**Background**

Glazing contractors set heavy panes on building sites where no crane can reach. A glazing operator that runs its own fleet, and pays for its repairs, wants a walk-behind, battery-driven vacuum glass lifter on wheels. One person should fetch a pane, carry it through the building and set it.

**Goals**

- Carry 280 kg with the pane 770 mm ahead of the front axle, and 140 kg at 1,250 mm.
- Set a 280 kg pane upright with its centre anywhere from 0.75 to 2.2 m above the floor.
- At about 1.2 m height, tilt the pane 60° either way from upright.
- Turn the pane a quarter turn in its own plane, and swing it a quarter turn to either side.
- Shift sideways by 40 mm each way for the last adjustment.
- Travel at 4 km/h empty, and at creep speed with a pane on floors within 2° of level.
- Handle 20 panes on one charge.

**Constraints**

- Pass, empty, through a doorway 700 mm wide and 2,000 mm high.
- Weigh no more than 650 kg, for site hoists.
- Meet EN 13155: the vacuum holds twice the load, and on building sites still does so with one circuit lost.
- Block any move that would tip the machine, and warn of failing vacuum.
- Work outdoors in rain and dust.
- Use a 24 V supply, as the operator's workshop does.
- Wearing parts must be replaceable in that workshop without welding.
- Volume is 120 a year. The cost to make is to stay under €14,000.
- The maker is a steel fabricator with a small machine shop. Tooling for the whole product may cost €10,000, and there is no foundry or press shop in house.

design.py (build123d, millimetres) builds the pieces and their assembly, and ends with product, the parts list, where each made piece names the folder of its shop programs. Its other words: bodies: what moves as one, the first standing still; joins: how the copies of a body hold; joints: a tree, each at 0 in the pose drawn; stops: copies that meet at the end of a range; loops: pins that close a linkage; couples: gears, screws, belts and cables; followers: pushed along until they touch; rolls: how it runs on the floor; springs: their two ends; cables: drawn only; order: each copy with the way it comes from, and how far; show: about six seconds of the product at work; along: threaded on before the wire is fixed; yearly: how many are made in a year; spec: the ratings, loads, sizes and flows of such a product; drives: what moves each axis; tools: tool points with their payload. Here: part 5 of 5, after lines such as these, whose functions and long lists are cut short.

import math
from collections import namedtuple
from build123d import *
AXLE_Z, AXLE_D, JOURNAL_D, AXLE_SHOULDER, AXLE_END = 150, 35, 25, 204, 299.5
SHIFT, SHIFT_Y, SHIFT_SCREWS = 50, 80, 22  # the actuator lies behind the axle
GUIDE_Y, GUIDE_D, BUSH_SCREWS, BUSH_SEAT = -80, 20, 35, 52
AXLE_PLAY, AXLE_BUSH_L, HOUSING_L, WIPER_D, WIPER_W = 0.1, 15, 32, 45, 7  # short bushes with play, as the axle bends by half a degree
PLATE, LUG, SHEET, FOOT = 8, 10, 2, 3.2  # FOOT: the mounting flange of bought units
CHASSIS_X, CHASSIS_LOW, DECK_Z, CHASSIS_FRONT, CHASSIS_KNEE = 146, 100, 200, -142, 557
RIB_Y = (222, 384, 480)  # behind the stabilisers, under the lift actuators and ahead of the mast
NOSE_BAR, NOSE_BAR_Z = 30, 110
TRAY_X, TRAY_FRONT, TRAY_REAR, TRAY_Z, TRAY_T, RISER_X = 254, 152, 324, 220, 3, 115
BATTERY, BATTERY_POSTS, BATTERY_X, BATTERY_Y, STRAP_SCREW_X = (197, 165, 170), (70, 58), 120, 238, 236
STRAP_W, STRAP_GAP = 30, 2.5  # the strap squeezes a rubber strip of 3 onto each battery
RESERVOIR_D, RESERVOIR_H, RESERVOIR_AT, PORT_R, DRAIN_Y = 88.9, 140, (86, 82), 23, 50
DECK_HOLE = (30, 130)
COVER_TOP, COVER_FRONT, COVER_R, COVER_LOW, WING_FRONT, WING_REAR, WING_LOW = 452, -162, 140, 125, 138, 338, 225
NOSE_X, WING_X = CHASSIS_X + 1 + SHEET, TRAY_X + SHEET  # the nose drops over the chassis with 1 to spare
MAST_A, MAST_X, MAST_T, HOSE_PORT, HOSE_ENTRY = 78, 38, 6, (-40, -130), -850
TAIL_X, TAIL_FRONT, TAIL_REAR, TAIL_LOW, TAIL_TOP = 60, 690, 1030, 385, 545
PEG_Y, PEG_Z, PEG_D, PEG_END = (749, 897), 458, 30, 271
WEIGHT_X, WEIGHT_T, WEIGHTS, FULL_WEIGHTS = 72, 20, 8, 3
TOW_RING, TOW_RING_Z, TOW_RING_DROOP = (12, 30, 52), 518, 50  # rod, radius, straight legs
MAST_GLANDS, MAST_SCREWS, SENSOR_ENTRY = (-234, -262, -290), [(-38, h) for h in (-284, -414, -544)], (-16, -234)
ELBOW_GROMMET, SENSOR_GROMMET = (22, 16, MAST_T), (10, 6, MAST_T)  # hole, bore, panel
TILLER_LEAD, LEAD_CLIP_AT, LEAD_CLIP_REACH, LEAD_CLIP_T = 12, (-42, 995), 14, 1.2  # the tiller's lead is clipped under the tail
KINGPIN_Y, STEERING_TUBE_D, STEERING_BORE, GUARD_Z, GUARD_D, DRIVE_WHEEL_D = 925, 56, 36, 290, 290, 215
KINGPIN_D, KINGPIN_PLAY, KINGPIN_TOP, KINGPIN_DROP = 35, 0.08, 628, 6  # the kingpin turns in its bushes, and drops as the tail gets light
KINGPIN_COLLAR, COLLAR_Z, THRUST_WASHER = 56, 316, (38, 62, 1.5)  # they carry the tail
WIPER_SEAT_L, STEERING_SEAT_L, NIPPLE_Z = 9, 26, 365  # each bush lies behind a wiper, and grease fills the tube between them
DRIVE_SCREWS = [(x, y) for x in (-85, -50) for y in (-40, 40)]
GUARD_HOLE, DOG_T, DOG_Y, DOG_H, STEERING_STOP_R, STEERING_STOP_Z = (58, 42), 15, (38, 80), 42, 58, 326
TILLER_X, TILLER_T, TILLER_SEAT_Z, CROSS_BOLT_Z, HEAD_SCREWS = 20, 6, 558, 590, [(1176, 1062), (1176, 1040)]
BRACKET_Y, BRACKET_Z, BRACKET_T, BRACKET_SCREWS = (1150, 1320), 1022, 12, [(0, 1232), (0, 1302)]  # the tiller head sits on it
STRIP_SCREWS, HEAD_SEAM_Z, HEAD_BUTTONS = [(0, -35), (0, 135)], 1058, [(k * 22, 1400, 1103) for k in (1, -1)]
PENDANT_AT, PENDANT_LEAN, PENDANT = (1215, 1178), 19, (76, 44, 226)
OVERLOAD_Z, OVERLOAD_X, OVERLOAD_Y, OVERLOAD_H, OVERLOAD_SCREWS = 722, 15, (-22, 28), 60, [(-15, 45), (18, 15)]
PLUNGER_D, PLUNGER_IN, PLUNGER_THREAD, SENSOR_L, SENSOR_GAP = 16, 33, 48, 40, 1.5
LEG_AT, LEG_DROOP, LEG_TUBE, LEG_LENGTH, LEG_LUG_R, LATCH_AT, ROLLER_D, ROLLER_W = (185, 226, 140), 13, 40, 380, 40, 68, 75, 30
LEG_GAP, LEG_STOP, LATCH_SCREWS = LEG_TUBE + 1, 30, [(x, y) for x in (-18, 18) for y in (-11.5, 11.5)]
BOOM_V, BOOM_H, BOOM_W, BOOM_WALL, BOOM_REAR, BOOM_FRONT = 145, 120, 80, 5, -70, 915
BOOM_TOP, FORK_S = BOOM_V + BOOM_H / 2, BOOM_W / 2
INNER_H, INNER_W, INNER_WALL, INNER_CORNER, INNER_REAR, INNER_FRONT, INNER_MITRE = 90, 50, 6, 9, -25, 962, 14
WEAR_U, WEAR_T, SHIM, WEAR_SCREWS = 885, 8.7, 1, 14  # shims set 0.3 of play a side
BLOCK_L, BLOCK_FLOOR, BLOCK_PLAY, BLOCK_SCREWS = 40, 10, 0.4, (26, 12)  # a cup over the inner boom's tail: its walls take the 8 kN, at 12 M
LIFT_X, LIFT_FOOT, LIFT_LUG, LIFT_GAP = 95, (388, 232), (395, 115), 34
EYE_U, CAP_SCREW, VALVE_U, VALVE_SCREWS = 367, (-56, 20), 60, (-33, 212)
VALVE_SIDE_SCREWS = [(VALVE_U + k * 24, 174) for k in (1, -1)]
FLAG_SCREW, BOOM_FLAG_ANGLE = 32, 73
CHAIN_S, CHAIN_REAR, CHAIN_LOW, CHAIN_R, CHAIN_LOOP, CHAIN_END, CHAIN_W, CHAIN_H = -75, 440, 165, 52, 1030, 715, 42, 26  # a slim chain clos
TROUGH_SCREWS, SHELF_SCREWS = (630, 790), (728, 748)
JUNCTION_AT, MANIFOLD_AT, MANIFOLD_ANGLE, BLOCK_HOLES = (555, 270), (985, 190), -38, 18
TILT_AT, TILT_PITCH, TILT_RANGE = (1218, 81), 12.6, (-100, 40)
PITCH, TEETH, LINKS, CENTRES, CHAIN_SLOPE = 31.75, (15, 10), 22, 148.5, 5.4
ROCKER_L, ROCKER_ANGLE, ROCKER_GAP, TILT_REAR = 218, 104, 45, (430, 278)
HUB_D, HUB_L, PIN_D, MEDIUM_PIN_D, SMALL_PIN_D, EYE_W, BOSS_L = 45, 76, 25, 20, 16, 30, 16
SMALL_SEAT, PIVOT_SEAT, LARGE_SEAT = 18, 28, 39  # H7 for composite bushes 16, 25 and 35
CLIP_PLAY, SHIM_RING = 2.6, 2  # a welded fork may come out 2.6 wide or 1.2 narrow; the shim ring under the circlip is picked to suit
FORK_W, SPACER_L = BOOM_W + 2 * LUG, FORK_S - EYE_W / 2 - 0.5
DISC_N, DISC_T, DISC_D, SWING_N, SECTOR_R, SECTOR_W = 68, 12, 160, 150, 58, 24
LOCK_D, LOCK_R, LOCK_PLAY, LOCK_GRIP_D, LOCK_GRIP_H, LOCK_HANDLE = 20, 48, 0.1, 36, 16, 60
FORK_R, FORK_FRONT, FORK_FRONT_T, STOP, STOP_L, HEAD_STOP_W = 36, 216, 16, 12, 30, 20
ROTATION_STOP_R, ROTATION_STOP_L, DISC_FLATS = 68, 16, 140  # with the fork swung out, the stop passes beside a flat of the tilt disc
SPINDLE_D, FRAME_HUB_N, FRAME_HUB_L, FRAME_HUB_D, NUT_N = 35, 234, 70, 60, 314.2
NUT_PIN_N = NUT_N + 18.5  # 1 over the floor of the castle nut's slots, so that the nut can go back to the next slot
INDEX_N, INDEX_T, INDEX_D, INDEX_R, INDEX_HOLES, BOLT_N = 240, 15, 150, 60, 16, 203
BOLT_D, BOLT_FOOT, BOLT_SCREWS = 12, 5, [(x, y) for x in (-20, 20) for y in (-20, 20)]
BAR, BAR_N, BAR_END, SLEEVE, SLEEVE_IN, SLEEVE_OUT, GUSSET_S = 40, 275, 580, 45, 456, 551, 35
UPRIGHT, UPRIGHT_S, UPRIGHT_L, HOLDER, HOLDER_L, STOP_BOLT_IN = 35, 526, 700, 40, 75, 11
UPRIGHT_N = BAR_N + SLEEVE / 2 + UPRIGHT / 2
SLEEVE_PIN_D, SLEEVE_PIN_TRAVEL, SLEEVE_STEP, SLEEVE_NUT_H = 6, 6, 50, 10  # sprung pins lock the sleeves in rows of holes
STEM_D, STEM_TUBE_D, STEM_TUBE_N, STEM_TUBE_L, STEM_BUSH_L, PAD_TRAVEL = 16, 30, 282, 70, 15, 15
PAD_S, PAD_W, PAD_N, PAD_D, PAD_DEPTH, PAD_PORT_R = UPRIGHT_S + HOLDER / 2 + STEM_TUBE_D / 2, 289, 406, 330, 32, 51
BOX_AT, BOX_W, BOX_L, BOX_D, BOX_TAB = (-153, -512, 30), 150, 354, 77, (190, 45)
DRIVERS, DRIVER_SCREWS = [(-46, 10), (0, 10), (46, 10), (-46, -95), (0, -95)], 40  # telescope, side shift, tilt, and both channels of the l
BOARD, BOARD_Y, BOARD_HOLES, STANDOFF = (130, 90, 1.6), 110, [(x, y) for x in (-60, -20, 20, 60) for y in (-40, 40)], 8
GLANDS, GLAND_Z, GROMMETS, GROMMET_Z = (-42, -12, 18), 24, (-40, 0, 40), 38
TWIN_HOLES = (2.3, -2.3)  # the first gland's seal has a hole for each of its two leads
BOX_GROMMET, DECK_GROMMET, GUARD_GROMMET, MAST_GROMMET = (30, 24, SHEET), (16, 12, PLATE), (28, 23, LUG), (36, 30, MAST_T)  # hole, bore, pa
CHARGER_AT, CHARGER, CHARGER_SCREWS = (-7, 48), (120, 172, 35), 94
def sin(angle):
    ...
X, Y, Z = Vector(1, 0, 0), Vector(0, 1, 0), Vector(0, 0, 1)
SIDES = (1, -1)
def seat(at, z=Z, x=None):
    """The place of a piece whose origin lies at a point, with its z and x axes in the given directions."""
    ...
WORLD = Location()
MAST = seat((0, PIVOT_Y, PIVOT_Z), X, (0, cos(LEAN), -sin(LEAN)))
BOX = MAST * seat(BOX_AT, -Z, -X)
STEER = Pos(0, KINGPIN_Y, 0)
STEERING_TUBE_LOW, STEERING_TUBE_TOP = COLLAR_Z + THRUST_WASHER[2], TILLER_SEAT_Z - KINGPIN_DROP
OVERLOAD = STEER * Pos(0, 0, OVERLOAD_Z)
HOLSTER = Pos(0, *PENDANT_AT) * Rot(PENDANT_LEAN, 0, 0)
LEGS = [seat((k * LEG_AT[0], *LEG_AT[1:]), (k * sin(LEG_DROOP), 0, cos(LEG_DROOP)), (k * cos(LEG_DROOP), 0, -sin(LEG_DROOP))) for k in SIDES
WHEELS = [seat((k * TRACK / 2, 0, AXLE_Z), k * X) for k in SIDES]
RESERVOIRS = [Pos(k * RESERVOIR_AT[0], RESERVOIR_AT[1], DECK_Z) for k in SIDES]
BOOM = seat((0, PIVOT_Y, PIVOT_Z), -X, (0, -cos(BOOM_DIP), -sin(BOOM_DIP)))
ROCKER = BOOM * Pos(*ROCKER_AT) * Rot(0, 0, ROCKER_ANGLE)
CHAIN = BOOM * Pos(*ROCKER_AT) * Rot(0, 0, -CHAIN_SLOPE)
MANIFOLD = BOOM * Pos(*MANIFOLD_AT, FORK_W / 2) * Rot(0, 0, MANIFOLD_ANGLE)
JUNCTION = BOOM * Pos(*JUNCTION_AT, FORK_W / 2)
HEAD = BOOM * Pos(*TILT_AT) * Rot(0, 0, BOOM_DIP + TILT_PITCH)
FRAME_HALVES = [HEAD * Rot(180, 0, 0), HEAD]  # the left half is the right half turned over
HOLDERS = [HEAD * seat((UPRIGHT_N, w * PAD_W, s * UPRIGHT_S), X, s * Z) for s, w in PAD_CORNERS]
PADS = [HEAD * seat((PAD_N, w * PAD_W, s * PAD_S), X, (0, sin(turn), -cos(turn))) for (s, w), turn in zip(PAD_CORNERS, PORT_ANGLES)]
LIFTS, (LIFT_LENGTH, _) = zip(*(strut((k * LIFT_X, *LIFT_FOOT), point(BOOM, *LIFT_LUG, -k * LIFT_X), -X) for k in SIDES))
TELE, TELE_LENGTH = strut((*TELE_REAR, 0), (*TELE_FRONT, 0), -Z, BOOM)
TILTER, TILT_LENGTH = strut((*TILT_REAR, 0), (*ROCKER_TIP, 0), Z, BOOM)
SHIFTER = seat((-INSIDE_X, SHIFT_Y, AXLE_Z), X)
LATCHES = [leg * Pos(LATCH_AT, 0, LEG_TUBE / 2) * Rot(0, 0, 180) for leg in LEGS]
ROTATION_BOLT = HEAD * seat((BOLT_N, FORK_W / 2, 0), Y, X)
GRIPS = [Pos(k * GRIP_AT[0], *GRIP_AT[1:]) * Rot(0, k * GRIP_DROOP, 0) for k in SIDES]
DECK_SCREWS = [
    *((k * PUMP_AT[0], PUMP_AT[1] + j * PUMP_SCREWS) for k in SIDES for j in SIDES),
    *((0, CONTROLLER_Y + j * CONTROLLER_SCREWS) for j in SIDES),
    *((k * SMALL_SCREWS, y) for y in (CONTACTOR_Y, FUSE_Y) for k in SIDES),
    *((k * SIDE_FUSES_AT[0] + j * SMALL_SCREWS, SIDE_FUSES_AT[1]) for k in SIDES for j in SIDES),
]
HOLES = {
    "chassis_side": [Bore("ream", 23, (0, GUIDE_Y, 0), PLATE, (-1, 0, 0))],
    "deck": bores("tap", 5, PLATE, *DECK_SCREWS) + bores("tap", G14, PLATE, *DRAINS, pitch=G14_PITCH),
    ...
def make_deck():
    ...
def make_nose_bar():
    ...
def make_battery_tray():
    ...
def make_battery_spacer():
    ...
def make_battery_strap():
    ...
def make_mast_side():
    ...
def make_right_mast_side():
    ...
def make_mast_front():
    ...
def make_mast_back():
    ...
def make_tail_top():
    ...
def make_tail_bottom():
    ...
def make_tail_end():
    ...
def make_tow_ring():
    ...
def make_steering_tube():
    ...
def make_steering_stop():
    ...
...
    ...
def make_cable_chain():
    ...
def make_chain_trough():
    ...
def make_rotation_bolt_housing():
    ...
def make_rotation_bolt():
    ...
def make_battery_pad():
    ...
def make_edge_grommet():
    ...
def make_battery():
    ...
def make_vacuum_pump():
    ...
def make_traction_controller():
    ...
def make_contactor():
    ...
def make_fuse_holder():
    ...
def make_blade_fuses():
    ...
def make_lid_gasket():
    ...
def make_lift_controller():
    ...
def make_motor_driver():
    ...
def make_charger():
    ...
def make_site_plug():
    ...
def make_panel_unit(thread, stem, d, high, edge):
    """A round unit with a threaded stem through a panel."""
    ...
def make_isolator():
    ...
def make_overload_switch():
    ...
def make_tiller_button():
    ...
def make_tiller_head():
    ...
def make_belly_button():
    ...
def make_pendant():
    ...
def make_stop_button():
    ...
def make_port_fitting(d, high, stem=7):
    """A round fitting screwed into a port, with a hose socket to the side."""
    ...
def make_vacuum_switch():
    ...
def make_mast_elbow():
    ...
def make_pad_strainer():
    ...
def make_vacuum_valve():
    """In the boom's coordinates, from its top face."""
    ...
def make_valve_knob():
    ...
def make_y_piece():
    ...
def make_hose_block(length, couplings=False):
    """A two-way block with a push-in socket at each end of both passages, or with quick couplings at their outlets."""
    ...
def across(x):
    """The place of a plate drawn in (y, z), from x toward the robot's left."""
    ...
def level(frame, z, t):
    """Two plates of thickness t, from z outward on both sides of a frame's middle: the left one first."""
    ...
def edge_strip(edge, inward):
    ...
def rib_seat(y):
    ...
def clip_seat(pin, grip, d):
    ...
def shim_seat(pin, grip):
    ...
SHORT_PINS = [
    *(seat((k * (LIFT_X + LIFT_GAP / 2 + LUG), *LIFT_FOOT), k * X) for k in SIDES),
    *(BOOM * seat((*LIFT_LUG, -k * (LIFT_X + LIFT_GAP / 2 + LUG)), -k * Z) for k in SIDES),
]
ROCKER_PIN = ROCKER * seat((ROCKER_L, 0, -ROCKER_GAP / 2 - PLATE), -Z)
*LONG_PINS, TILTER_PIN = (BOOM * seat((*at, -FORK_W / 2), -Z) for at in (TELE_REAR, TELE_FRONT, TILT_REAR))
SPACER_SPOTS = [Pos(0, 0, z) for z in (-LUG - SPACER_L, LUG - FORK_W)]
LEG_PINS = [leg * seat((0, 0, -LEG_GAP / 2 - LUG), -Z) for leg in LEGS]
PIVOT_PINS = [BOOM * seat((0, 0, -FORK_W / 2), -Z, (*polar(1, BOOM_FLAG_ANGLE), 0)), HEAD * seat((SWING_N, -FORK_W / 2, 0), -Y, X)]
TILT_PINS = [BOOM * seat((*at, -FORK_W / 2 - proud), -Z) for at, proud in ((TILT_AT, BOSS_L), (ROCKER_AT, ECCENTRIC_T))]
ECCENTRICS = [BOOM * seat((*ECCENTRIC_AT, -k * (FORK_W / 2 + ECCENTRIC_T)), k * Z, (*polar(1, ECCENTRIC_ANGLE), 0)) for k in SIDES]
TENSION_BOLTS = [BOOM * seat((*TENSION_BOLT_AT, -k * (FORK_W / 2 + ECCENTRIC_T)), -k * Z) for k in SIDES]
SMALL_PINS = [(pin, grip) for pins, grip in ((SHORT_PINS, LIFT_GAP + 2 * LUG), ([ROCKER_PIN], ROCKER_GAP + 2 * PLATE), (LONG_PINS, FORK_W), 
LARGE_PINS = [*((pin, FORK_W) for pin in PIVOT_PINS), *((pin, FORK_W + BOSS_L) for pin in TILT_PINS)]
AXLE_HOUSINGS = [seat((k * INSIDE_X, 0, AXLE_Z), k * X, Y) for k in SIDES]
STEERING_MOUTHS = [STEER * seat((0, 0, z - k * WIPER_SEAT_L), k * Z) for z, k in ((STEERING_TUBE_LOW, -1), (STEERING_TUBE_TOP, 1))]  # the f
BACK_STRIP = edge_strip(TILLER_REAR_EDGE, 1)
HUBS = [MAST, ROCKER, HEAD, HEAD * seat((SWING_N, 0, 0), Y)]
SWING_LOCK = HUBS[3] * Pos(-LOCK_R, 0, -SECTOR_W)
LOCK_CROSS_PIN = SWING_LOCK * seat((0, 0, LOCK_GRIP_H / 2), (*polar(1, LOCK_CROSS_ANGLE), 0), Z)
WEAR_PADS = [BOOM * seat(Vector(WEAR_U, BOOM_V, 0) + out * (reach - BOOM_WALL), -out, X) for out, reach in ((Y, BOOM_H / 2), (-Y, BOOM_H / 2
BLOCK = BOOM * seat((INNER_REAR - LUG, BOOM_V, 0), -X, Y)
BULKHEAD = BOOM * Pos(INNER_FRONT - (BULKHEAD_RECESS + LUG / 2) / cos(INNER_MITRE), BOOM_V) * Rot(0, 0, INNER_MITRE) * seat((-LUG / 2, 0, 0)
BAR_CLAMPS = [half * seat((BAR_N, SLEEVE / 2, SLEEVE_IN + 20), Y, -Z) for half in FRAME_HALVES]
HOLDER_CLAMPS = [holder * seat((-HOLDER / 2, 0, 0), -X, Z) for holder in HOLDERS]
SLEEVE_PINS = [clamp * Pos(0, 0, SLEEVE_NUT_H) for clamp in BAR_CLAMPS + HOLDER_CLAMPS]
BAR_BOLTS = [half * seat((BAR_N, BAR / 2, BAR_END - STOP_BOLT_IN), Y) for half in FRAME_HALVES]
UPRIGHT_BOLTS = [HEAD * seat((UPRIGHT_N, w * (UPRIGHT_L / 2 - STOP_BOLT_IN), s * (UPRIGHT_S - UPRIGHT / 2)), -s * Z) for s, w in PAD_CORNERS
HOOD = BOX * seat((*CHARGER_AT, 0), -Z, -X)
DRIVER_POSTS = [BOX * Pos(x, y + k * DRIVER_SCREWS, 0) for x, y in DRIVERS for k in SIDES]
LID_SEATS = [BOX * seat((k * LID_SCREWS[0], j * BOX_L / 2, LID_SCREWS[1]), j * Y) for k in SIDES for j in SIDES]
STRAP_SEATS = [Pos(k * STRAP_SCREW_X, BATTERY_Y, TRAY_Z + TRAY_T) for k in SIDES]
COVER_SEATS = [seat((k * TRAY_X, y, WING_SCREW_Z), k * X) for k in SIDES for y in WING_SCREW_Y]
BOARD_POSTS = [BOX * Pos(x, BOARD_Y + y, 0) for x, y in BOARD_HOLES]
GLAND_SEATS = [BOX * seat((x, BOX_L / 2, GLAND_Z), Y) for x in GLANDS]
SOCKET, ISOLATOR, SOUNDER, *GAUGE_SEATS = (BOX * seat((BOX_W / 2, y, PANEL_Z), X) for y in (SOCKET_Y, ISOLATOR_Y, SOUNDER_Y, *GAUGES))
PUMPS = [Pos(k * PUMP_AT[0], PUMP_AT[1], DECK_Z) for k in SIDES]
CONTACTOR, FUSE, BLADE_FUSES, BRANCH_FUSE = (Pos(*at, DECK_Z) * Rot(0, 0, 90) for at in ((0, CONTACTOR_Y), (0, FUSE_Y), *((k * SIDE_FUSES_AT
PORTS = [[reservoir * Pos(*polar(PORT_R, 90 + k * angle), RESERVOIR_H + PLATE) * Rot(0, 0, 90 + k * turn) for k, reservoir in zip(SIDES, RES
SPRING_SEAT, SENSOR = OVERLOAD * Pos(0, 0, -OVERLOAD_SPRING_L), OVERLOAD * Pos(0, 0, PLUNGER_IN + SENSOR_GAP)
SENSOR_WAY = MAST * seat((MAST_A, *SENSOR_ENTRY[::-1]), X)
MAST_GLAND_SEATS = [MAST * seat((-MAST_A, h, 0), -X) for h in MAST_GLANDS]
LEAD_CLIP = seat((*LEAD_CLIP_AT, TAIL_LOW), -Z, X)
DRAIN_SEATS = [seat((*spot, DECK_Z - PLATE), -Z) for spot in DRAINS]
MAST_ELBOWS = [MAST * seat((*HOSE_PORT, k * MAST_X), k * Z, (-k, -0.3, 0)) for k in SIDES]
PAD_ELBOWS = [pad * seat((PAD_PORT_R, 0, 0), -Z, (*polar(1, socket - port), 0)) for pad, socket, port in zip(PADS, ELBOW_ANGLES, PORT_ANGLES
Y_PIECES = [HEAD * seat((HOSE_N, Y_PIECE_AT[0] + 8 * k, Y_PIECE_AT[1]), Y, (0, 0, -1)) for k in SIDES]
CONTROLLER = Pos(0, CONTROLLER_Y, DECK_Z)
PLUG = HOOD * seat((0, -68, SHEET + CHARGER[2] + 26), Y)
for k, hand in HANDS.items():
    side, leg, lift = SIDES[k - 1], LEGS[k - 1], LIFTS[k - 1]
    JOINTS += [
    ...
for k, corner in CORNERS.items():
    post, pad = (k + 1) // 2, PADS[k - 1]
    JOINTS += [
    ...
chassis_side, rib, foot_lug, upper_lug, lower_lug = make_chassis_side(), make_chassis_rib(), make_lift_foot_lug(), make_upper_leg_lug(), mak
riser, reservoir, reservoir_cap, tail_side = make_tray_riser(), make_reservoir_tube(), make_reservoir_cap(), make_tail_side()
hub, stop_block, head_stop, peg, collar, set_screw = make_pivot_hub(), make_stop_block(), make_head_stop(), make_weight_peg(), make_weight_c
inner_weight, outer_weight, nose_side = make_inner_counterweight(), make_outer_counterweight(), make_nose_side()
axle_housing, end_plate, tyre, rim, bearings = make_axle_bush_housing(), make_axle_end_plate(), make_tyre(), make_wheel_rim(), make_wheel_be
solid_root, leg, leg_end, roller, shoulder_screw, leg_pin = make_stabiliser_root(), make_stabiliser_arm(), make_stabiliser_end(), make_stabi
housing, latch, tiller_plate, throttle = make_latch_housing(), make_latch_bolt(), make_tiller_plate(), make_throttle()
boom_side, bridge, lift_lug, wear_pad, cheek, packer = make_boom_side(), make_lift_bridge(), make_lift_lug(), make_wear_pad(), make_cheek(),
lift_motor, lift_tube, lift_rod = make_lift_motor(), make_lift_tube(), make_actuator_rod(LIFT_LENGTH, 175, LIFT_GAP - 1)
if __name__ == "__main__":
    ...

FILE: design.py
    short_pin, long_pin, pivot_pin, flag, spacer = make_short_pin(), make_long_pin(), make_pivot_pin(), make_pin_flag(), make_eye_spacer()
    small_clip, large_clip, tilt_spacer, shim = make_circlip(SMALL_PIN_D), make_circlip(PIN_D), make_tilt_eye_spacer(), make_wear_pad_shim()
    small_ring, large_ring, narrow_doubler, wide_doubler = make_ring(SMALL_PIN_D, 22, SHIM_RING), make_ring(PIN_D, 35, SHIM_RING), make_narrow_doubler(), make_wide_doubler()
    axle_bush, stem_bush = make_wrapped_bush(AXLE_D, LARGE_SEAT, AXLE_BUSH_L), make_wrapped_bush(STEM_D, SMALL_SEAT, STEM_BUSH_L)
    eccentric, tilt_pin, spring_pin, tiller_button, mast_gland = make_chain_eccentric(), make_tilt_pin(), make_spring_pin(), make_tiller_button(), make_gland(4)
    wiper, drain_plug, drain_ring, elbow_grommet, panel_nut = make_wiper(), make_drain_plug(), make_ring(14, 18, 1.5), make_grommet(*ELBOW_GROMMET), make_nut(22, 27, 4)
    pivot_bush, spindle_bush, guide_bush = make_flanged_bush(PIN_D, PIVOT_SEAT, 21.5, 35), make_flanged_bush(SPINDLE_D, LARGE_SEAT, 26, 47), make_flanged_bush(20, 23, 11.5, 30)
    rocker_plate, tilt_lug, sector, gusset = make_rocker_plate(), make_tilt_lug(), make_swing_sector(), make_gusset()
    bar_half, bar_sleeve, upright, holder_sleeve, stem_tube = make_crossbar_half(), make_crossbar_sleeve(), make_upright(), make_holder_sleeve(), make_stem_tube()
    stem, spring, pad_plate, pad, strainer, elbow = make_pad_stem(), make_pad_spring(), make_pad_plate(), make_suction_pad(), make_pad_strainer(), make_port_fitting(16, 28)
    pin_housing, sleeve_pin, weld_nut, m6_nut, m12_nut, m12_washer, wheel_washer = make_sleeve_pin_housing(), make_sleeve_pin(), make_nut(12, 19, SLEEVE_NUT_H), make_nyloc_nut(6), make_nyloc_nut(12), make_ring(13, 24, 2.5), make_ring(10.5, 30, 2.5)
    battery, pump, driver, gland, grommet, gauge = make_battery(), make_vacuum_pump(), make_motor_driver(), make_gland(7), make_grommet(*BOX_GROMMET), make_panel_unit(9.73, 12, 42, 22, 2)
    check_valve, air_filter, switch, mast_elbow = make_port_fitting(18, 46), make_port_fitting(32, 62), make_vacuum_switch(), make_mast_elbow()
    gland_nut, gauge_nut, standoff = make_nut(16, 20, 4), make_nut(9.73, 14, 3.5), make_ring(3, 4.2, STANDOFF)
    m3x5, m4x8, m5x8, m5x10, m5x12, m6x8 = (make_button_screw(*size) for size in ((3, 5), (4, 8), (5, 8), (5, 10), (5, 12), (6, 8)))
    m6x10, m6x12, m6x16, m6x20, m8x20, bracket_screw = (make_button_screw(*size) for size in ((6, 10), (6, 12), (6, 16), (6, 20), (8, 20), (8, 25)))
    m5x30, m6x40, m6x45, m6x50, m8x25, block_screw, handle, m10x25 = (make_cap_screw(*size) for size in ((5, 30), (6, 40), (6, 45), (6, 50), (8, 25), (8, 20), (8, LOCK_HANDLE), (10, 25)))
    m3_stud, m4_stud, m3_nut, m4_nut, m4_clinch, m6_clinch = make_clinch_stud(3, 10), make_clinch_stud(4, 15), make_nyloc_nut(3), make_nyloc_nut(4), make_clinch_nut(4), make_clinch_nut(6)
    flag_bolt, m10_bolt, m10_washer = make_hexagon_bolt(8, 16), make_hexagon_bolt(10, 20), make_ring(10.5, 20, 2)
    m8_washer, sealing_ring, insert, battery_pad, fuse_holder = make_ring(8.4, 16, 1.6), make_ring(8.2, 12, 1), make_insert(), make_battery_pad(), make_fuse_holder()
    flip, phases = Rot(180, 0, 0), chain_rollers()[1]
    assembly = Compound(children=[
        Pos(0, 0, DECK_Z - PLATE) * make_deck(),  # Deck-1
        Pos(*DECK_HOLE, DECK_Z) * make_grommet(*DECK_GROMMET),  # Deck grommet-1
        *[Pos(k * CHASSIS_X, 0, AXLE_Z) * Rot(0, 90 - 90 * k, 0) * chassis_side for k in SIDES],  # Chassis side
        *[rib_seat(y) * rib for y in RIB_Y],  # Chassis rib
        Pos(0, CHASSIS_FRONT - NOSE_BAR / 2, NOSE_BAR_Z) * make_nose_bar(),  # Nose bar-1
        *[seat((k * LIFT_X + j * (LIFT_GAP + LUG) / 2 - LUG / 2, *LIFT_FOOT), X, Y) * foot_lug for k in SIDES for j in (-k, k)],  # Lift foot lug
        *[place * Pos(0, 0, LEG_GAP / 2) * upper_lug for place in LEGS],  # Upper stabiliser lug
        *[place * Pos(0, 0, -LEG_GAP / 2 - LUG) * lower_lug for place in LEGS],  # Lower stabiliser lug
        *[place * Pos(LEG_STOP, -k * (LEG_TUBE + STOP) / 2, -LEG_GAP / 2) * stop_block for k, place in zip(SIDES, LEGS)],  # Stabiliser stop
        *[Pos(k * RISER_X, BATTERY_Y, (DECK_Z + TRAY_Z) / 2) * riser for k in SIDES],  # Tray riser
        Pos(0, 0, TRAY_Z) * make_battery_tray(),  # Battery tray-1
        *[place * Pos(0, 0, -TRAY_T) * flip * m6_clinch for place in STRAP_SEATS],  # Strap nut
        *[place * Pos(0, 0, -TRAY_T) * flip * m6_clinch for place in COVER_SEATS],  # Cover nut
        Pos(0, BATTERY_Y, TRAY_Z + TRAY_T) * make_battery_spacer(),  # Battery spacer-1
        *[place * reservoir for place in RESERVOIRS],  # Reservoir tube
        *[place * Pos(0, 0, RESERVOIR_H) * reservoir_cap for place in RESERVOIRS],  # Reservoir cap
        *[place * drain_ring for place in DRAIN_SEATS],  # Drain ring
        *[place * Pos(0, 0, 1.5) * drain_plug for place in DRAIN_SEATS],  # Drain plug
        MAST * Pos(0, 0, MAST_X - MAST_T) * make_mast_side(),  # Mast side-1
        MAST * Pos(0, 0, -MAST_X) * make_right_mast_side(),  # Right mast side-1
        *[MAST * seat((*spot, -MAST_X), -Z) * m5x8 for spot in MAST_SCREWS],  # Mast screw
        MAST * seat((MAST_T - MAST_A, 0, 0), -X, Z) * make_mast_front(),  # Mast front-1
        MAST * seat((-MAST_A, HOSE_ENTRY, 0), -X) * make_grommet(*MAST_GROMMET),  # Mast grommet-1
        MAST * make_mast_back(),  # Mast back-1
        HUBS[0] * hub,  # Mast hub-1
        Pos(0, 0, TAIL_TOP - LUG) * make_tail_top(),  # Tail top-1
        Pos(0, 0, TAIL_LOW) * make_tail_bottom(),  # Tail bottom-1
        *[across(x) * tail_side for x in (TAIL_X - PLATE, -TAIL_X)],  # Tail side
        seat((0, TAIL_REAR, 0), -Y, X) * make_tail_end(),  # Tail end-1
        LEAD_CLIP * make_lead_clip(),  # Lead clip-1
        LEAD_CLIP * Pos(LEAD_CLIP_REACH, 0, 2 * LEAD_CLIP_T) * m4x8,  # Lead clip screw-1
        Pos(0, TAIL_REAR + TOW_RING[0] / 2 * sin(TOW_RING_DROOP), TOW_RING_Z) * Rot(-TOW_RING_DROOP, 0, 0) * make_tow_ring(),  # Tow ring-1
        STEER * Pos(0, 0, STEERING_TUBE_LOW) * make_steering_tube(),  # Steering tube-1
        STEER * Pos(0, 0, STEERING_STOP_Z) * make_steering_stop(),  # Steering stop-1
        STEER * seat((0, STEERING_TUBE_D / 2, NIPPLE_Z), Y) * make_grease_nipple(),  # Grease nipple-1
        *[seat((k * TAIL_X, y, PEG_Z), k * X) * peg for k in SIDES for y in PEG_Y],  # Weight peg
        *[across(k * (WEIGHT_X + (j + 0.5) * WEIGHT_T) - WEIGHT_T / 2) * inner_weight for j in range(WEIGHTS - FULL_WEIGHTS) for k in SIDES],  # Inner counterweight
        *[across(k * (WEIGHT_X + (j + 0.5) * WEIGHT_T) - WEIGHT_T / 2) * outer_weight for j in range(WEIGHTS - FULL_WEIGHTS, WEIGHTS) for k in SIDES],  # Outer counterweight
        *[seat((k * (WEIGHT_X + WEIGHTS * WEIGHT_T), y, PEG_Z), k * X, k * Y) * collar for k in SIDES for y in PEG_Y],  # Weight collar
        *[Pos(k * (WEIGHT_X + WEIGHTS * WEIGHT_T + 16), y, PEG_Z + PEG_D / 2 + 10) * set_screw for k in SIDES for y in PEG_Y],  # Collar screw
        WORLD * make_cover(),  # Cover-1
        seat((0, WING_REAR, 0), -Y, X) * make_cover_back(),  # Cover back-1
        seat((0, WING_REAR, 0), -Y, X) * make_edge_grommet(),  # Edge grommet-1
        *[across(x) * nose_side for x in (NOSE_X - SHEET, -NOSE_X)],  # Nose side
        Pos(NOSE_X, 0, AXLE_Z) * make_left_mudguard(),  # Left mudguard-1
        Pos(-NOSE_X, 0, AXLE_Z) * make_right_mudguard(),  # Right mudguard-1
        *[place * Pos(0, 0, SHEET) * m6x10 for place in COVER_SEATS],  # Cover screw
        *[place * axle_housing for place in AXLE_HOUSINGS],  # Axle bush housing
        *[place * Pos(0, 0, PLATE - (HOUSING_L + AXLE_BUSH_L) / 2) * axle_bush for place in AXLE_HOUSINGS],  # Axle bush
        *[place * seat((0, 0, PLATE - HOUSING_L / 2 + k * (HOUSING_L / 2 - WIPER_W)), k * Z) * wiper for place in AXLE_HOUSINGS for k in SIDES],  # Axle wiper
        *[seat((k * CHASSIS_X, j * BUSH_SCREWS, AXLE_Z), k * X) * m6x16 for k in SIDES for j in SIDES],  # Axle bush screw
        *[seat((k * CHASSIS_X, GUIDE_Y, AXLE_Z), k * X) * guide_bush for k in SIDES],  # Guide bush
        SHIFTER * make_shift_actuator(),  # Shift actuator-1
        SHIFTER * make_shift_rod(),  # Shift actuator rod-1
        *[seat((-CHASSIS_X, SHIFT_Y, AXLE_Z + j * SHIFT_SCREWS), -X) * m6x16 for j in SIDES],  # Shift actuator screw
        seat((0, 0, AXLE_Z), X) * make_axle(),  # Axle-1
        seat((0, GUIDE_Y, AXLE_Z), X) * make_guide_bar(),  # Guide bar-1
        *[seat((k * AXLE_SHOULDER, 0, AXLE_Z), k * X, Y) * end_plate for k in SIDES],  # Axle end plate
        *[seat((k * (AXLE_SHOULDER + LUG), y, AXLE_Z), k * X) * m8x20 for k, y in ((1, GUIDE_Y), (1, SHIFT_Y), (-1, GUIDE_Y))],  # End plate screw, thread lock
        *[place * tyre for place in WHEELS],  # Front tyre
        *[place * rim for place in WHEELS],  # Front wheel rim
        *[place * bearings for place in WHEELS],  # Front wheel bearings
        *[place * Pos(0, 0, 35) * wheel_washer for place in WHEELS],  # Wheel washer
        *[place * Pos(0, 0, 37.5) * m10_bolt for place in WHEELS],  # Wheel bolt, thread lock
        *[place * solid_root for place in LEGS],  # Stabiliser root
        *[place * leg for place in LEGS],  # Stabiliser arm
        *[place * seat((LEG_LENGTH - 15, 0, 0), X) * leg_end for place in LEGS],  # Stabiliser end
        *[place * seat((LEG_LENGTH + 0.3, 0, 0), X) * roller for place in LEGS],  # Stabiliser roller
        *[place * seat((LEG_LENGTH, 0, 0), X) * shoulder_screw for place in LEGS],  # Roller screw, thread lock
        *[place * leg_pin for place in LEG_PINS],  # Stabiliser pin
        *[place * housing for place in LATCHES],  # Latch housing
        *[place * latch for place in LATCHES],  # Latch bolt
        *[place * Pos(*spot, FOOT) * m5x10 for place in LATCHES for spot in LATCH_SCREWS],  # Latch screw, thread lock
        *[place * Pos(0, 0, -1 - AXLE_BUSH_L) * axle_bush for place in STEERING_MOUTHS],  # Steering bush
        *[place * wiper for place in STEERING_MOUTHS],  # Steering wiper
        STEER * Pos(0, 0, COLLAR_Z) * make_ring(*THRUST_WASHER),  # Thrust washer-1
        STEER * Pos(0, 0, GUARD_Z) * make_kingpin(),  # Kingpin-1
        STEER * Pos(0, 0, GUARD_Z) * make_guard_disc(),  # Guard disc-1
        STEER * Pos(*GUARD_HOLE, GUARD_Z + LUG) * make_grommet(*GUARD_GROMMET),  # Guard grommet-1
        STEER * Pos(0, 0, GUARD_Z + LUG) * across(-DOG_T / 2) * make_steering_dog(),  # Steering dog-1
        STEER * Pos(0, 0, DRIVE_WHEEL_D / 2) * make_drive_motor(),  # Drive motor-1
        STEER * seat((108, 0, DRIVE_WHEEL_D / 2), X) * make_drive_brake(),  # Drive brake-1
        STEER * seat((0, 0, DRIVE_WHEEL_D / 2), X) * make_drive_wheel(),  # Drive wheel-1
        *[STEER * Pos(*spot, GUARD_Z + LUG) * m10x25 for spot in DRIVE_SCREWS],  # Drive screw, thread lock
        STEER * Pos(0, 0, CROSS_BOLT_Z) * make_tiller_block(),  # Tiller block-1
        *[across(x) * tiller_plate for x in (TILLER_X, -TILLER_X - TILLER_T)],  # Tiller plate
        BACK_STRIP * make_tiller_back_strip(),  # Tiller back strip-1
        *[BACK_STRIP * Pos(*spot) * flip * m5x8 for spot in STRIP_SCREWS],  # Tiller strip screw
        Pos(0, 0, BRACKET_Z - BRACKET_T) * make_tiller_bracket(),  # Tiller bracket-1
        *[Pos(*spot, BRACKET_Z - BRACKET_T) * flip * bracket_screw for spot in BRACKET_SCREWS],  # Tiller bracket screw, thread lock
        edge_strip(TILLER_FRONT_EDGE, -1) * make_tiller_strip(),  # Tiller front strip-1
        STEER * seat((TILLER_X + TILLER_T, 0, CROSS_BOLT_Z), X) * make_cap_screw(10, 65),  # Tiller bolt-1
        STEER * seat((-TILLER_X - TILLER_T, 0, CROSS_BOLT_Z), -X) * make_nyloc_nut(10),  # Tiller nut-1
        HOLSTER * make_pendant_holder(),  # Pendant holder-1
        HOLSTER * make_pendant(),  # Pendant-1
        HOLSTER * seat((0, PENDANT[1] / 2, 40), Y) * make_stop_button(),  # Emergency stop button-1
        HOLSTER * Pos(0, 0, -SHEET) * make_pendant_rest(),  # Pendant rest-1
        WORLD * make_tiller_head(),  # Tiller head-1
        WORLD * make_belly_button(),  # Belly button-1
        *[Pos(*spot) * tiller_button for spot in HEAD_BUTTONS],  # Tiller button
        *[place * Pos(k * 36, 0, 0) * throttle for k, place in zip(SIDES, GRIPS)],  # Throttle
        *[seat((k * (TILLER_X + TILLER_T), *spot), k * X) * m6x20 for k in SIDES for spot in HEAD_SCREWS],  # Tiller head screw
        *[Pos(k * BATTERY_X, BATTERY_Y, TRAY_Z + TRAY_T) * battery for k in SIDES],  # Battery
        Pos(0, BATTERY_Y, TRAY_Z + TRAY_T) * make_battery_strap(),  # Battery strap-1
        *[Pos(k * BATTERY_X, BATTERY_Y, TRAY_Z + TRAY_T + BATTERY[2] + STRAP_GAP) * battery_pad for k in SIDES],  # Battery pad
        *[place * Pos(0, 0, SHEET) * m6x10 for place in STRAP_SEATS],  # Strap screw, thread lock
        *[place * pump for place in PUMPS],  # Vacuum pump
        CONTROLLER * make_traction_controller(),  # Traction controller-1
        CONTACTOR * make_contactor(),  # Main contactor-1
        FUSE * fuse_holder,  # Main fuse-1
        BRANCH_FUSE * fuse_holder,  # Branch fuse-1
        BLADE_FUSES * make_blade_fuses(),  # Blade fuses-1
        *[Pos(*spot, DECK_Z + FOOT) * m5x10 for spot in DECK_SCREWS],  # Deck screw, thread lock
        *[place * check_valve for place in PORTS[0]],  # Check valve
        *[place * air_filter for place in PORTS[1]],  # Vacuum filter
        *[place * switch for place in PORTS[2]],  # Vacuum switch
        *[place * mast_elbow for place in MAST_ELBOWS],  # Mast elbow
        *[place * elbow_grommet for place in MAST_ELBOWS],  # Elbow grommet
        OVERLOAD * across(-OVERLOAD_X - LUG) * make_overload_lug(),  # Overload lug-1
        OVERLOAD * make_overload_block(),  # Overload block-1
        OVERLOAD * Pos(0, 0, 0.5) * make_wrapped_bush(PLUNGER_D, SMALL_SEAT, 25),  # Plunger bush-1
        STEER * Pos(0, 0, KINGPIN_TOP) * make_overload_plunger(),  # Overload plunger-1
        SPRING_SEAT * make_overload_spring(),  # Overload spring-1
        SPRING_SEAT * flip * m12_washer,  # Plunger washer-1
        SPRING_SEAT * Pos(0, 0, -2.5) * flip * m12_nut,  # Plunger nut-1
        SENSOR * make_overload_switch(),  # Overload switch-1
        OVERLOAD * Pos(0, 0, OVERLOAD_H) * make_nut(12, 17, 4),  # Sensor nut-1
        SENSOR_WAY * make_grommet(*SENSOR_GROMMET),  # Sensor grommet-1
        *[OVERLOAD * seat((OVERLOAD_X, *spot), X) * m6x40 for spot in OVERLOAD_SCREWS],  # Overload switch screw
        BOX * make_control_box(),  # Control box-1
        BOX * Pos(0, BOX_L / 2, 0) * make_control_box_top(),  # Control box top-1
        BOX * Rot(0, 0, 180) * Pos(0, BOX_L / 2, 0) * make_control_box_bottom(),  # Control box bottom-1
        BOX * Pos(0, 0, BOX_D) * make_lid_gasket(),  # Lid gasket-1
        BOX * Pos(0, 0, BOX_D) * make_control_box_lid(),  # Control box lid-1
        *[BOX * seat((SHEET - BOX_W / 2, k * BOX_TAB[0], BOX_TAB[1]), X) * m6x8 for k in SIDES],  # Control box screw
        *[place * Pos(0, 0, -SHEET) * flip * m4_clinch for place in LID_SEATS],  # Lid nut
        *[place * Pos(0, 0, SHEET) * m4x8 for place in LID_SEATS],  # Lid screw
        *[BOX * Pos(*at, SHEET) * driver for at in DRIVERS[:3]],  # Actuator driver
        BOX * Pos((Vector(DRIVERS[3]) + DRIVERS[4]) / 2 + SHEET * Z) * make_lift_controller(),  # Lift controller-1
        *[place * m3_stud for place in DRIVER_POSTS],  # Driver stud
        *[place * Pos(0, 0, SHEET + FOOT) * m3_nut for place in DRIVER_POSTS],  # Driver nut
        *[place * standoff for place in BOARD_POSTS],  # Board standoff
        BOX * Pos(0, BOARD_Y, STANDOFF) * make_interlock_board(),  # Interlock board-1
        *[place * Pos(0, 0, STANDOFF + BOARD[2]) * m3x5 for place in BOARD_POSTS],  # Board screw
        GLAND_SEATS[0] * make_gland(4, TWIN_HOLES),  # Twin cable gland-1
        *[place * gland for place in GLAND_SEATS[1:]],  # Cable gland
        *[place * mast_gland for place in MAST_GLAND_SEATS],  # Mast cable gland
        SOCKET * make_panel_unit(16, 12, 26, 44, 4),  # Pendant socket-1
        *[place * Pos(0, 0, -SHEET) * flip * gland_nut for place in (*GLAND_SEATS, SOCKET)],  # Gland nut
        ISOLATOR * make_isolator(),  # Isolator-1
        SOUNDER * make_panel_unit(22, 26, 29, 14, 3),  # Sounder-1
        *[place * Pos(0, 0, -SHEET) * flip * panel_nut for place in (ISOLATOR, SOUNDER)],  # Isolator nut
        *[place * gauge for place in GAUGE_SEATS],  # Vacuum gauge
        *[place * Pos(0, 0, -SHEET) * flip * gauge_nut for place in GAUGE_SEATS],  # Gauge nut
        *[BOX * seat((x, -BOX_L / 2, GROMMET_Z), -Y) * grommet for x in GROMMETS],  # Grommet
        HOOD * make_charger_hood(),  # Charger hood-1
        HOOD * Pos(0, 0, SHEET) * make_charger(),  # Charger-1
        PLUG * make_site_plug(),  # Charger plug-1
        *[HOOD * Pos(0, k * CHARGER_SCREWS, -SHEET) * m4_stud for k in SIDES],  # Charger stud
        *[HOOD * Pos(0, k * CHARGER_SCREWS, SHEET + 4.2) * m4_nut for k in SIDES],  # Charger nut
        *[place * lift_motor for place in LIFTS],  # Lift actuator motor
        *[place * lift_tube for place in LIFTS],  # Lift actuator tube
        *[place * lift_rod for place in LIFTS],  # Lift actuator rod
        BOOM * Pos(0, BOOM_V) * make_outer_boom(),  # Outer boom-1
        *[place * Pos(0, 0, -2 * BOOM_WALL) * narrow_doubler for place in WEAR_PADS[:2]],  # Narrow doubler
        *[place * Pos(0, 0, -2 * BOOM_WALL) * wide_doubler for place in WEAR_PADS[2:]],  # Wide doubler
        *[place * boom_side for place in level(BOOM, FORK_S, LUG)],  # Boom side
        *[BOOM * seat((LIFT_LUG[0], LIFT_LUG[1] + 24, -k * FORK_W / 2), Y, k * X) * bridge for k in SIDES],  # Lift bridge
        *[BOOM * Pos(*LIFT_LUG, -k * LIFT_X + j * (LIFT_GAP + LUG) / 2 - LUG / 2) * lift_lug for k in SIDES for j in (k, -k)],  # Lift lug
        BOOM * seat((EYE_U, BOOM_TOP, 0), X, -Z) * make_lifting_eye(),  # Lifting eye-1
        BOOM * Pos(BOOM_REAR, BOOM_TOP) * make_boom_cap(),  # Boom cap-1
        *[BOOM * seat((CAP_SCREW[0], BOOM_TOP + SHEET, k * CAP_SCREW[1]), Y) * m5x8 for k in SIDES],  # Boom cap screw
        *[place * shim for place in WEAR_PADS],  # Wear pad shim
        *[place * Pos(0, 0, SHIM) * wear_pad for place in WEAR_PADS],  # Wear pad
        *[place * Pos(0, k * WEAR_SCREWS, SHIM) * flip * insert for place in WEAR_PADS for k in SIDES],  # Wear pad insert
        *[place * Pos(0, k * WEAR_SCREWS, -2 * BOOM_WALL) * flip * m6x16 for place in WEAR_PADS for k in SIDES],  # Wear pad screw, thread lock
        BOOM * Pos(0, BOOM_TOP) * make_vacuum_valve(),  # Vacuum valve-1
        BOOM * seat((VALVE_U - 7, BOOM_TOP + 28.2, 0), Y) * make_valve_knob(),  # Valve knob-1
        *[BOOM * place * m5x12 for place in (*(seat((u, BOOM_TOP + 7.2, 0), Y) for u in VALVE_SCREWS), *(seat((*spot, -FORK_W / 2 - FOOT), -Z) for spot in VALVE_SIDE_SCREWS))],  # Valve screw
        BOOM * Pos(0, 0, CHAIN_S) * make_chain_trough(),  # Cable chain trough-1
        *[BOOM * seat((u, CHAIN_LOW - 26, -FORK_S - FOOT), -Z) * m5x8 for u in TROUGH_SCREWS],  # Trough screw
        BOOM * Pos(0, 0, CHAIN_S) * make_cable_chain(),  # Cable chain-1
        *[BOOM * seat((u, CHAIN_LOW + 2 * CHAIN_R + CHAIN_H / 2 + 4, CHAIN_S), Y) * m5x10 for u in SHELF_SCREWS],  # Cable chain screw
        TELE * make_telescope_actuator(),  # Telescope actuator-1
        TELE * make_actuator_rod(TELE_LENGTH, 80, EYE_W),  # Telescope actuator rod-1
        BOOM * Pos(0, BOOM_V) * make_inner_boom(),  # Inner boom-1
        BLOCK * Pos(0, 0, -LUG) * make_inner_boom_end(),  # Inner boom end-1
        BULKHEAD * make_inner_boom_bulkhead(),  # Inner boom bulkhead-1
        BLOCK * Pos(0, 0, BLOCK_FLOOR) * flip * make_slide_block(),  # Slide block-1
        *[BLOCK * Pos(*hole.at[:2], BLOCK_FLOOR) * m8_washer for hole in HOLES["inner_boom_end"]],  # Slide block washer
        *[BLOCK * Pos(*hole.at[:2], BLOCK_FLOOR + 1.6) * block_screw for hole in HOLES["inner_boom_end"]],  # Slide block screw, thread lock
        *[place * packer for place in level(BOOM * Pos(0, BOOM_V), INNER_W / 2, FORK_S - INNER_W / 2)],  # Cheek packer
        *[place * cheek for place in level(BOOM, FORK_S, LUG)],  # Cheek
        BOOM * seat((0, CHAIN_LOW + 2 * CHAIN_R + CHAIN_H / 2 + 4, 0), -Y, X) * make_chain_shelf(),  # Chain shelf-1
        BOOM * Pos(*TILT_AT, -FORK_W / 2 - BOSS_L) * make_tilt_pin_boss(),  # Tilt pin boss-1

        JUNCTION * make_hose_block(64),  # Hose junction-1
        MANIFOLD * make_hose_block(56, couplings=True),  # Hose manifold-1
        *[place * Pos(k * BLOCK_HOLES, 0, 22) * m5x30 for place in (JUNCTION, MANIFOLD) for k in SIDES],  # Hose block screw
        TILTER * make_tilt_actuator(),  # Tilt actuator-1
        TILTER * make_actuator_rod(TILT_LENGTH, 190, ROCKER_GAP - 1),  # Tilt actuator rod-1
        HUBS[1] * make_rocker_hub(),  # Rocker hub-1
        CHAIN * Rot(0, 0, phases[0]) * make_sprocket(TEETH[0]),  # Rocker sprocket-1
        *[place * rocker_plate for place in level(ROCKER, ROCKER_GAP / 2, PLATE)],  # Rocker plate
        CHAIN * make_tilt_chain(),  # Tilt chain-1
        HUBS[2] * hub,  # Tilt hub-1
        CHAIN * Pos(CENTRES, 0) * Rot(0, 0, phases[1]) * make_sprocket(TEETH[1]),  # Tilt sprocket-1
        *[place * tilt_lug for place in level(HEAD, 23, 15)],  # Tilt lug
        HEAD * seat((DISC_N, 0, 0), X) * make_tilt_disc(),  # Tilt disc-1
        *[place * sector for place in level(HUBS[3], SECTOR_W, DISC_T)],  # Swing sector
        HUBS[3] * hub,  # Swing hub-1
        *[HEAD * seat((DISC_N + DISC_T, FORK_S + LUG / 2 + 3, k * 32), X) * head_stop for k in SIDES],  # Swing stop
        *[place * seat((0, 0, k * HUB_L / 2), k * Z) * pivot_bush for place in HUBS for k in SIDES],  # Pivot bush
        *[place * pivot_pin for place in PIVOT_PINS],  # Pivot pin
        *[place * flag for place in PIVOT_PINS],  # Pin flag
        *[place * Pos(FLAG_SCREW, 0, MAST_T) * flag_bolt for place in PIVOT_PINS],  # Flag bolt, thread lock
        *[place * eccentric for place in ECCENTRICS],  # Chain eccentric
        *[place * m10_washer for place in TENSION_BOLTS],  # Tension washer
        *[place * Pos(0, 0, 2) * m10_bolt for place in TENSION_BOLTS],  # Tension bolt, thread lock
        *[place * tilt_pin for place in TILT_PINS],  # Tilt pin
        *[shim_seat(*pin) * large_ring for pin in LARGE_PINS],  # Large shim ring
        *[clip_seat(*pin, PIN_D) * large_clip for pin in LARGE_PINS],  # Large circlip
        *[place * short_pin for place in SHORT_PINS],  # Short pin
        *[place * long_pin for place in LONG_PINS],  # Long pin
        ROCKER_PIN * leg_pin,  # Rocker pin-1
        TILTER_PIN * make_tilt_actuator_pin(),  # Tilt actuator pin-1
        shim_seat(TILTER_PIN, FORK_W) * make_ring(MEDIUM_PIN_D, 28, SHIM_RING),  # Medium shim ring-1
        clip_seat(TILTER_PIN, FORK_W, MEDIUM_PIN_D) * make_circlip(MEDIUM_PIN_D),  # Medium circlip-1
        *[LONG_PINS[0] * spot * spacer for spot in SPACER_SPOTS],  # Eye spacer
        *[LONG_PINS[1] * spot * spacer for spot in SPACER_SPOTS],  # Rod eye spacer
        *[TILTER_PIN * spot * tilt_spacer for spot in SPACER_SPOTS],  # Tilt eye spacer
        *[shim_seat(*pin) * small_ring for pin in SMALL_PINS],  # Small shim ring
        *[clip_seat(*pin, SMALL_PIN_D) * small_clip for pin in SMALL_PINS],  # Small circlip
        HUBS[3] * Pos(0, 0, FORK_S) * make_upper_fork_plate(),  # Upper fork plate-1
        HUBS[3] * Pos(0, 0, -FORK_W / 2) * make_lower_fork_plate(),  # Lower fork plate-1
        HEAD * seat((FORK_FRONT, 0, 0), X, -Z) * make_fork_front(),  # Fork front-1
        HEAD * seat((FORK_FRONT, 0, 0), X, -Z) * make_spindle(),  # Spindle-1
        SWING_LOCK * Pos(0, 0, SECTOR_W - FORK_W / 2) * make_swing_lock_pin(),  # Swing lock pin-1
        LOCK_CROSS_PIN * spring_pin,  # Swing lock cross pin-1
        SWING_LOCK * make_swing_lock_grip(),  # Swing lock grip-1
        SWING_LOCK * Pos(0, 0, LOCK_GRIP_H) * make_swing_lock_spring(),  # Swing lock spring-1
        *[SWING_LOCK * seat((0, k * ((LOCK_D - LOCK_PLAY) / 2 + LOCK_HANDLE), LOCK_GRIP_H / 2), k * Y) * handle for k in SIDES],  # Grip screw, thread lock
        ROTATION_BOLT * make_rotation_bolt_housing(),  # Rotation bolt housing-1
        ROTATION_BOLT * make_rotation_bolt(),  # Rotation bolt-1
        *[ROTATION_BOLT * Pos(*spot, BOLT_FOOT) * m6x12 for spot in BOLT_SCREWS],  # Rotation bolt screw, thread lock
        HEAD * seat((FRAME_HUB_N, 0, 0), X) * make_frame_hub(),  # Frame hub-1
        *[HEAD * seat((n, 0, 0), k * X) * spindle_bush for n, k in ((FRAME_HUB_N, -1), (FRAME_HUB_N + FRAME_HUB_L, 1))],  # Spindle bush
        HEAD * seat((INDEX_N, 0, 0), X, Y) * make_index_disc(),  # Index disc-1
        HEAD * seat((INDEX_N, -ROTATION_STOP_R, 0), -X) * make_rotation_stop(),  # Rotation stop-1
        *[half * Pos(BAR_N, 0, 0) * bar_half for half in FRAME_HALVES],  # Crossbar half
        *[half * Pos(INDEX_N + INDEX_T, BAR / 2, k * GUSSET_S - MAST_T / 2) * gusset for half in FRAME_HALVES for k in SIDES],  # Gusset
        HEAD * seat((NUT_N - 8, 0, 0), X) * make_ring(26, 44, 8),  # Spindle washer-1
        HEAD * seat((NUT_N, 0, 0), X, -Z) * make_castle_nut(),  # Castle nut-1
        HEAD * Pos(NUT_PIN_N, 0, 0) * spring_pin,  # Castle nut pin-1
        *[half * Pos(BAR_N, 0, SLEEVE_IN) * bar_sleeve for half in FRAME_HALVES],  # Crossbar sleeve
        *[half * seat((UPRIGHT_N, 0, UPRIGHT_S), Y, Z) * upright for half in FRAME_HALVES],  # Upright
        *[place * Rot(90, 0, 0) * holder_sleeve for place in HOLDERS],  # Holder sleeve
        *[place * Pos(PAD_S - UPRIGHT_S, 0, STEM_TUBE_N - UPRIGHT_N) * stem_tube for place in HOLDERS],  # Stem tube
        *[place * Pos(0, 0, STEM_TUBE_N - PAD_N + z) * stem_bush for place in PADS for z in (0.5, STEM_TUBE_L - STEM_BUSH_L - 0.5)],  # Stem bush
        *[place * weld_nut for place in BAR_CLAMPS + HOLDER_CLAMPS],  # Weld nut
        *[place * pin_housing for place in SLEEVE_PINS],  # Sleeve pin housing, thread lock
        *[place * sleeve_pin for place in SLEEVE_PINS],  # Sleeve pin
        *[place * m6x50 for place in BAR_BOLTS],  # Crossbar stop bolt
        *[place * m6x45 for place in UPRIGHT_BOLTS],  # Upright stop bolt
        *[place * Pos(0, 0, -through) * flip * m6_nut for place, through in zip(BAR_BOLTS + UPRIGHT_BOLTS, [BAR] * 2 + [UPRIGHT] * 4)],  # Stop nut
        *[place * stem for place in PADS],  # Pad stem
        *[place * Pos(0, 0, STEM_TUBE_N + STEM_TUBE_L - PAD_N) * spring for place in PADS],  # Pad spring
        *[place * Pos(0, 0, STEM_TUBE_N - PAD_N) * flip * m12_washer for place in PADS],  # Stem washer
        *[place * Pos(0, 0, STEM_TUBE_N - PAD_N - 2.5) * flip * m12_nut for place in PADS],  # Stem nut
        *[place * pad_plate for place in PADS],  # Pad plate
        *[place * pad for place in PADS],  # Suction pad
        *[place * Pos(0, 0, PAD_SCREW_SEAT) * sealing_ring for place in PADS],  # Pad sealing ring
        *[place * Pos(0, 0, PAD_SCREW_SEAT + 1) * m8x25 for place in PADS],  # Pad screw, thread lock
        *[place * Pos(PAD_PORT_R, 0, 14) * strainer for place in PADS],  # Pad strainer
        *[place * elbow for place in PAD_ELBOWS],  # Pad elbow
        *[place * make_y_piece() for place in Y_PIECES],  # Hose Y-piece
    ])
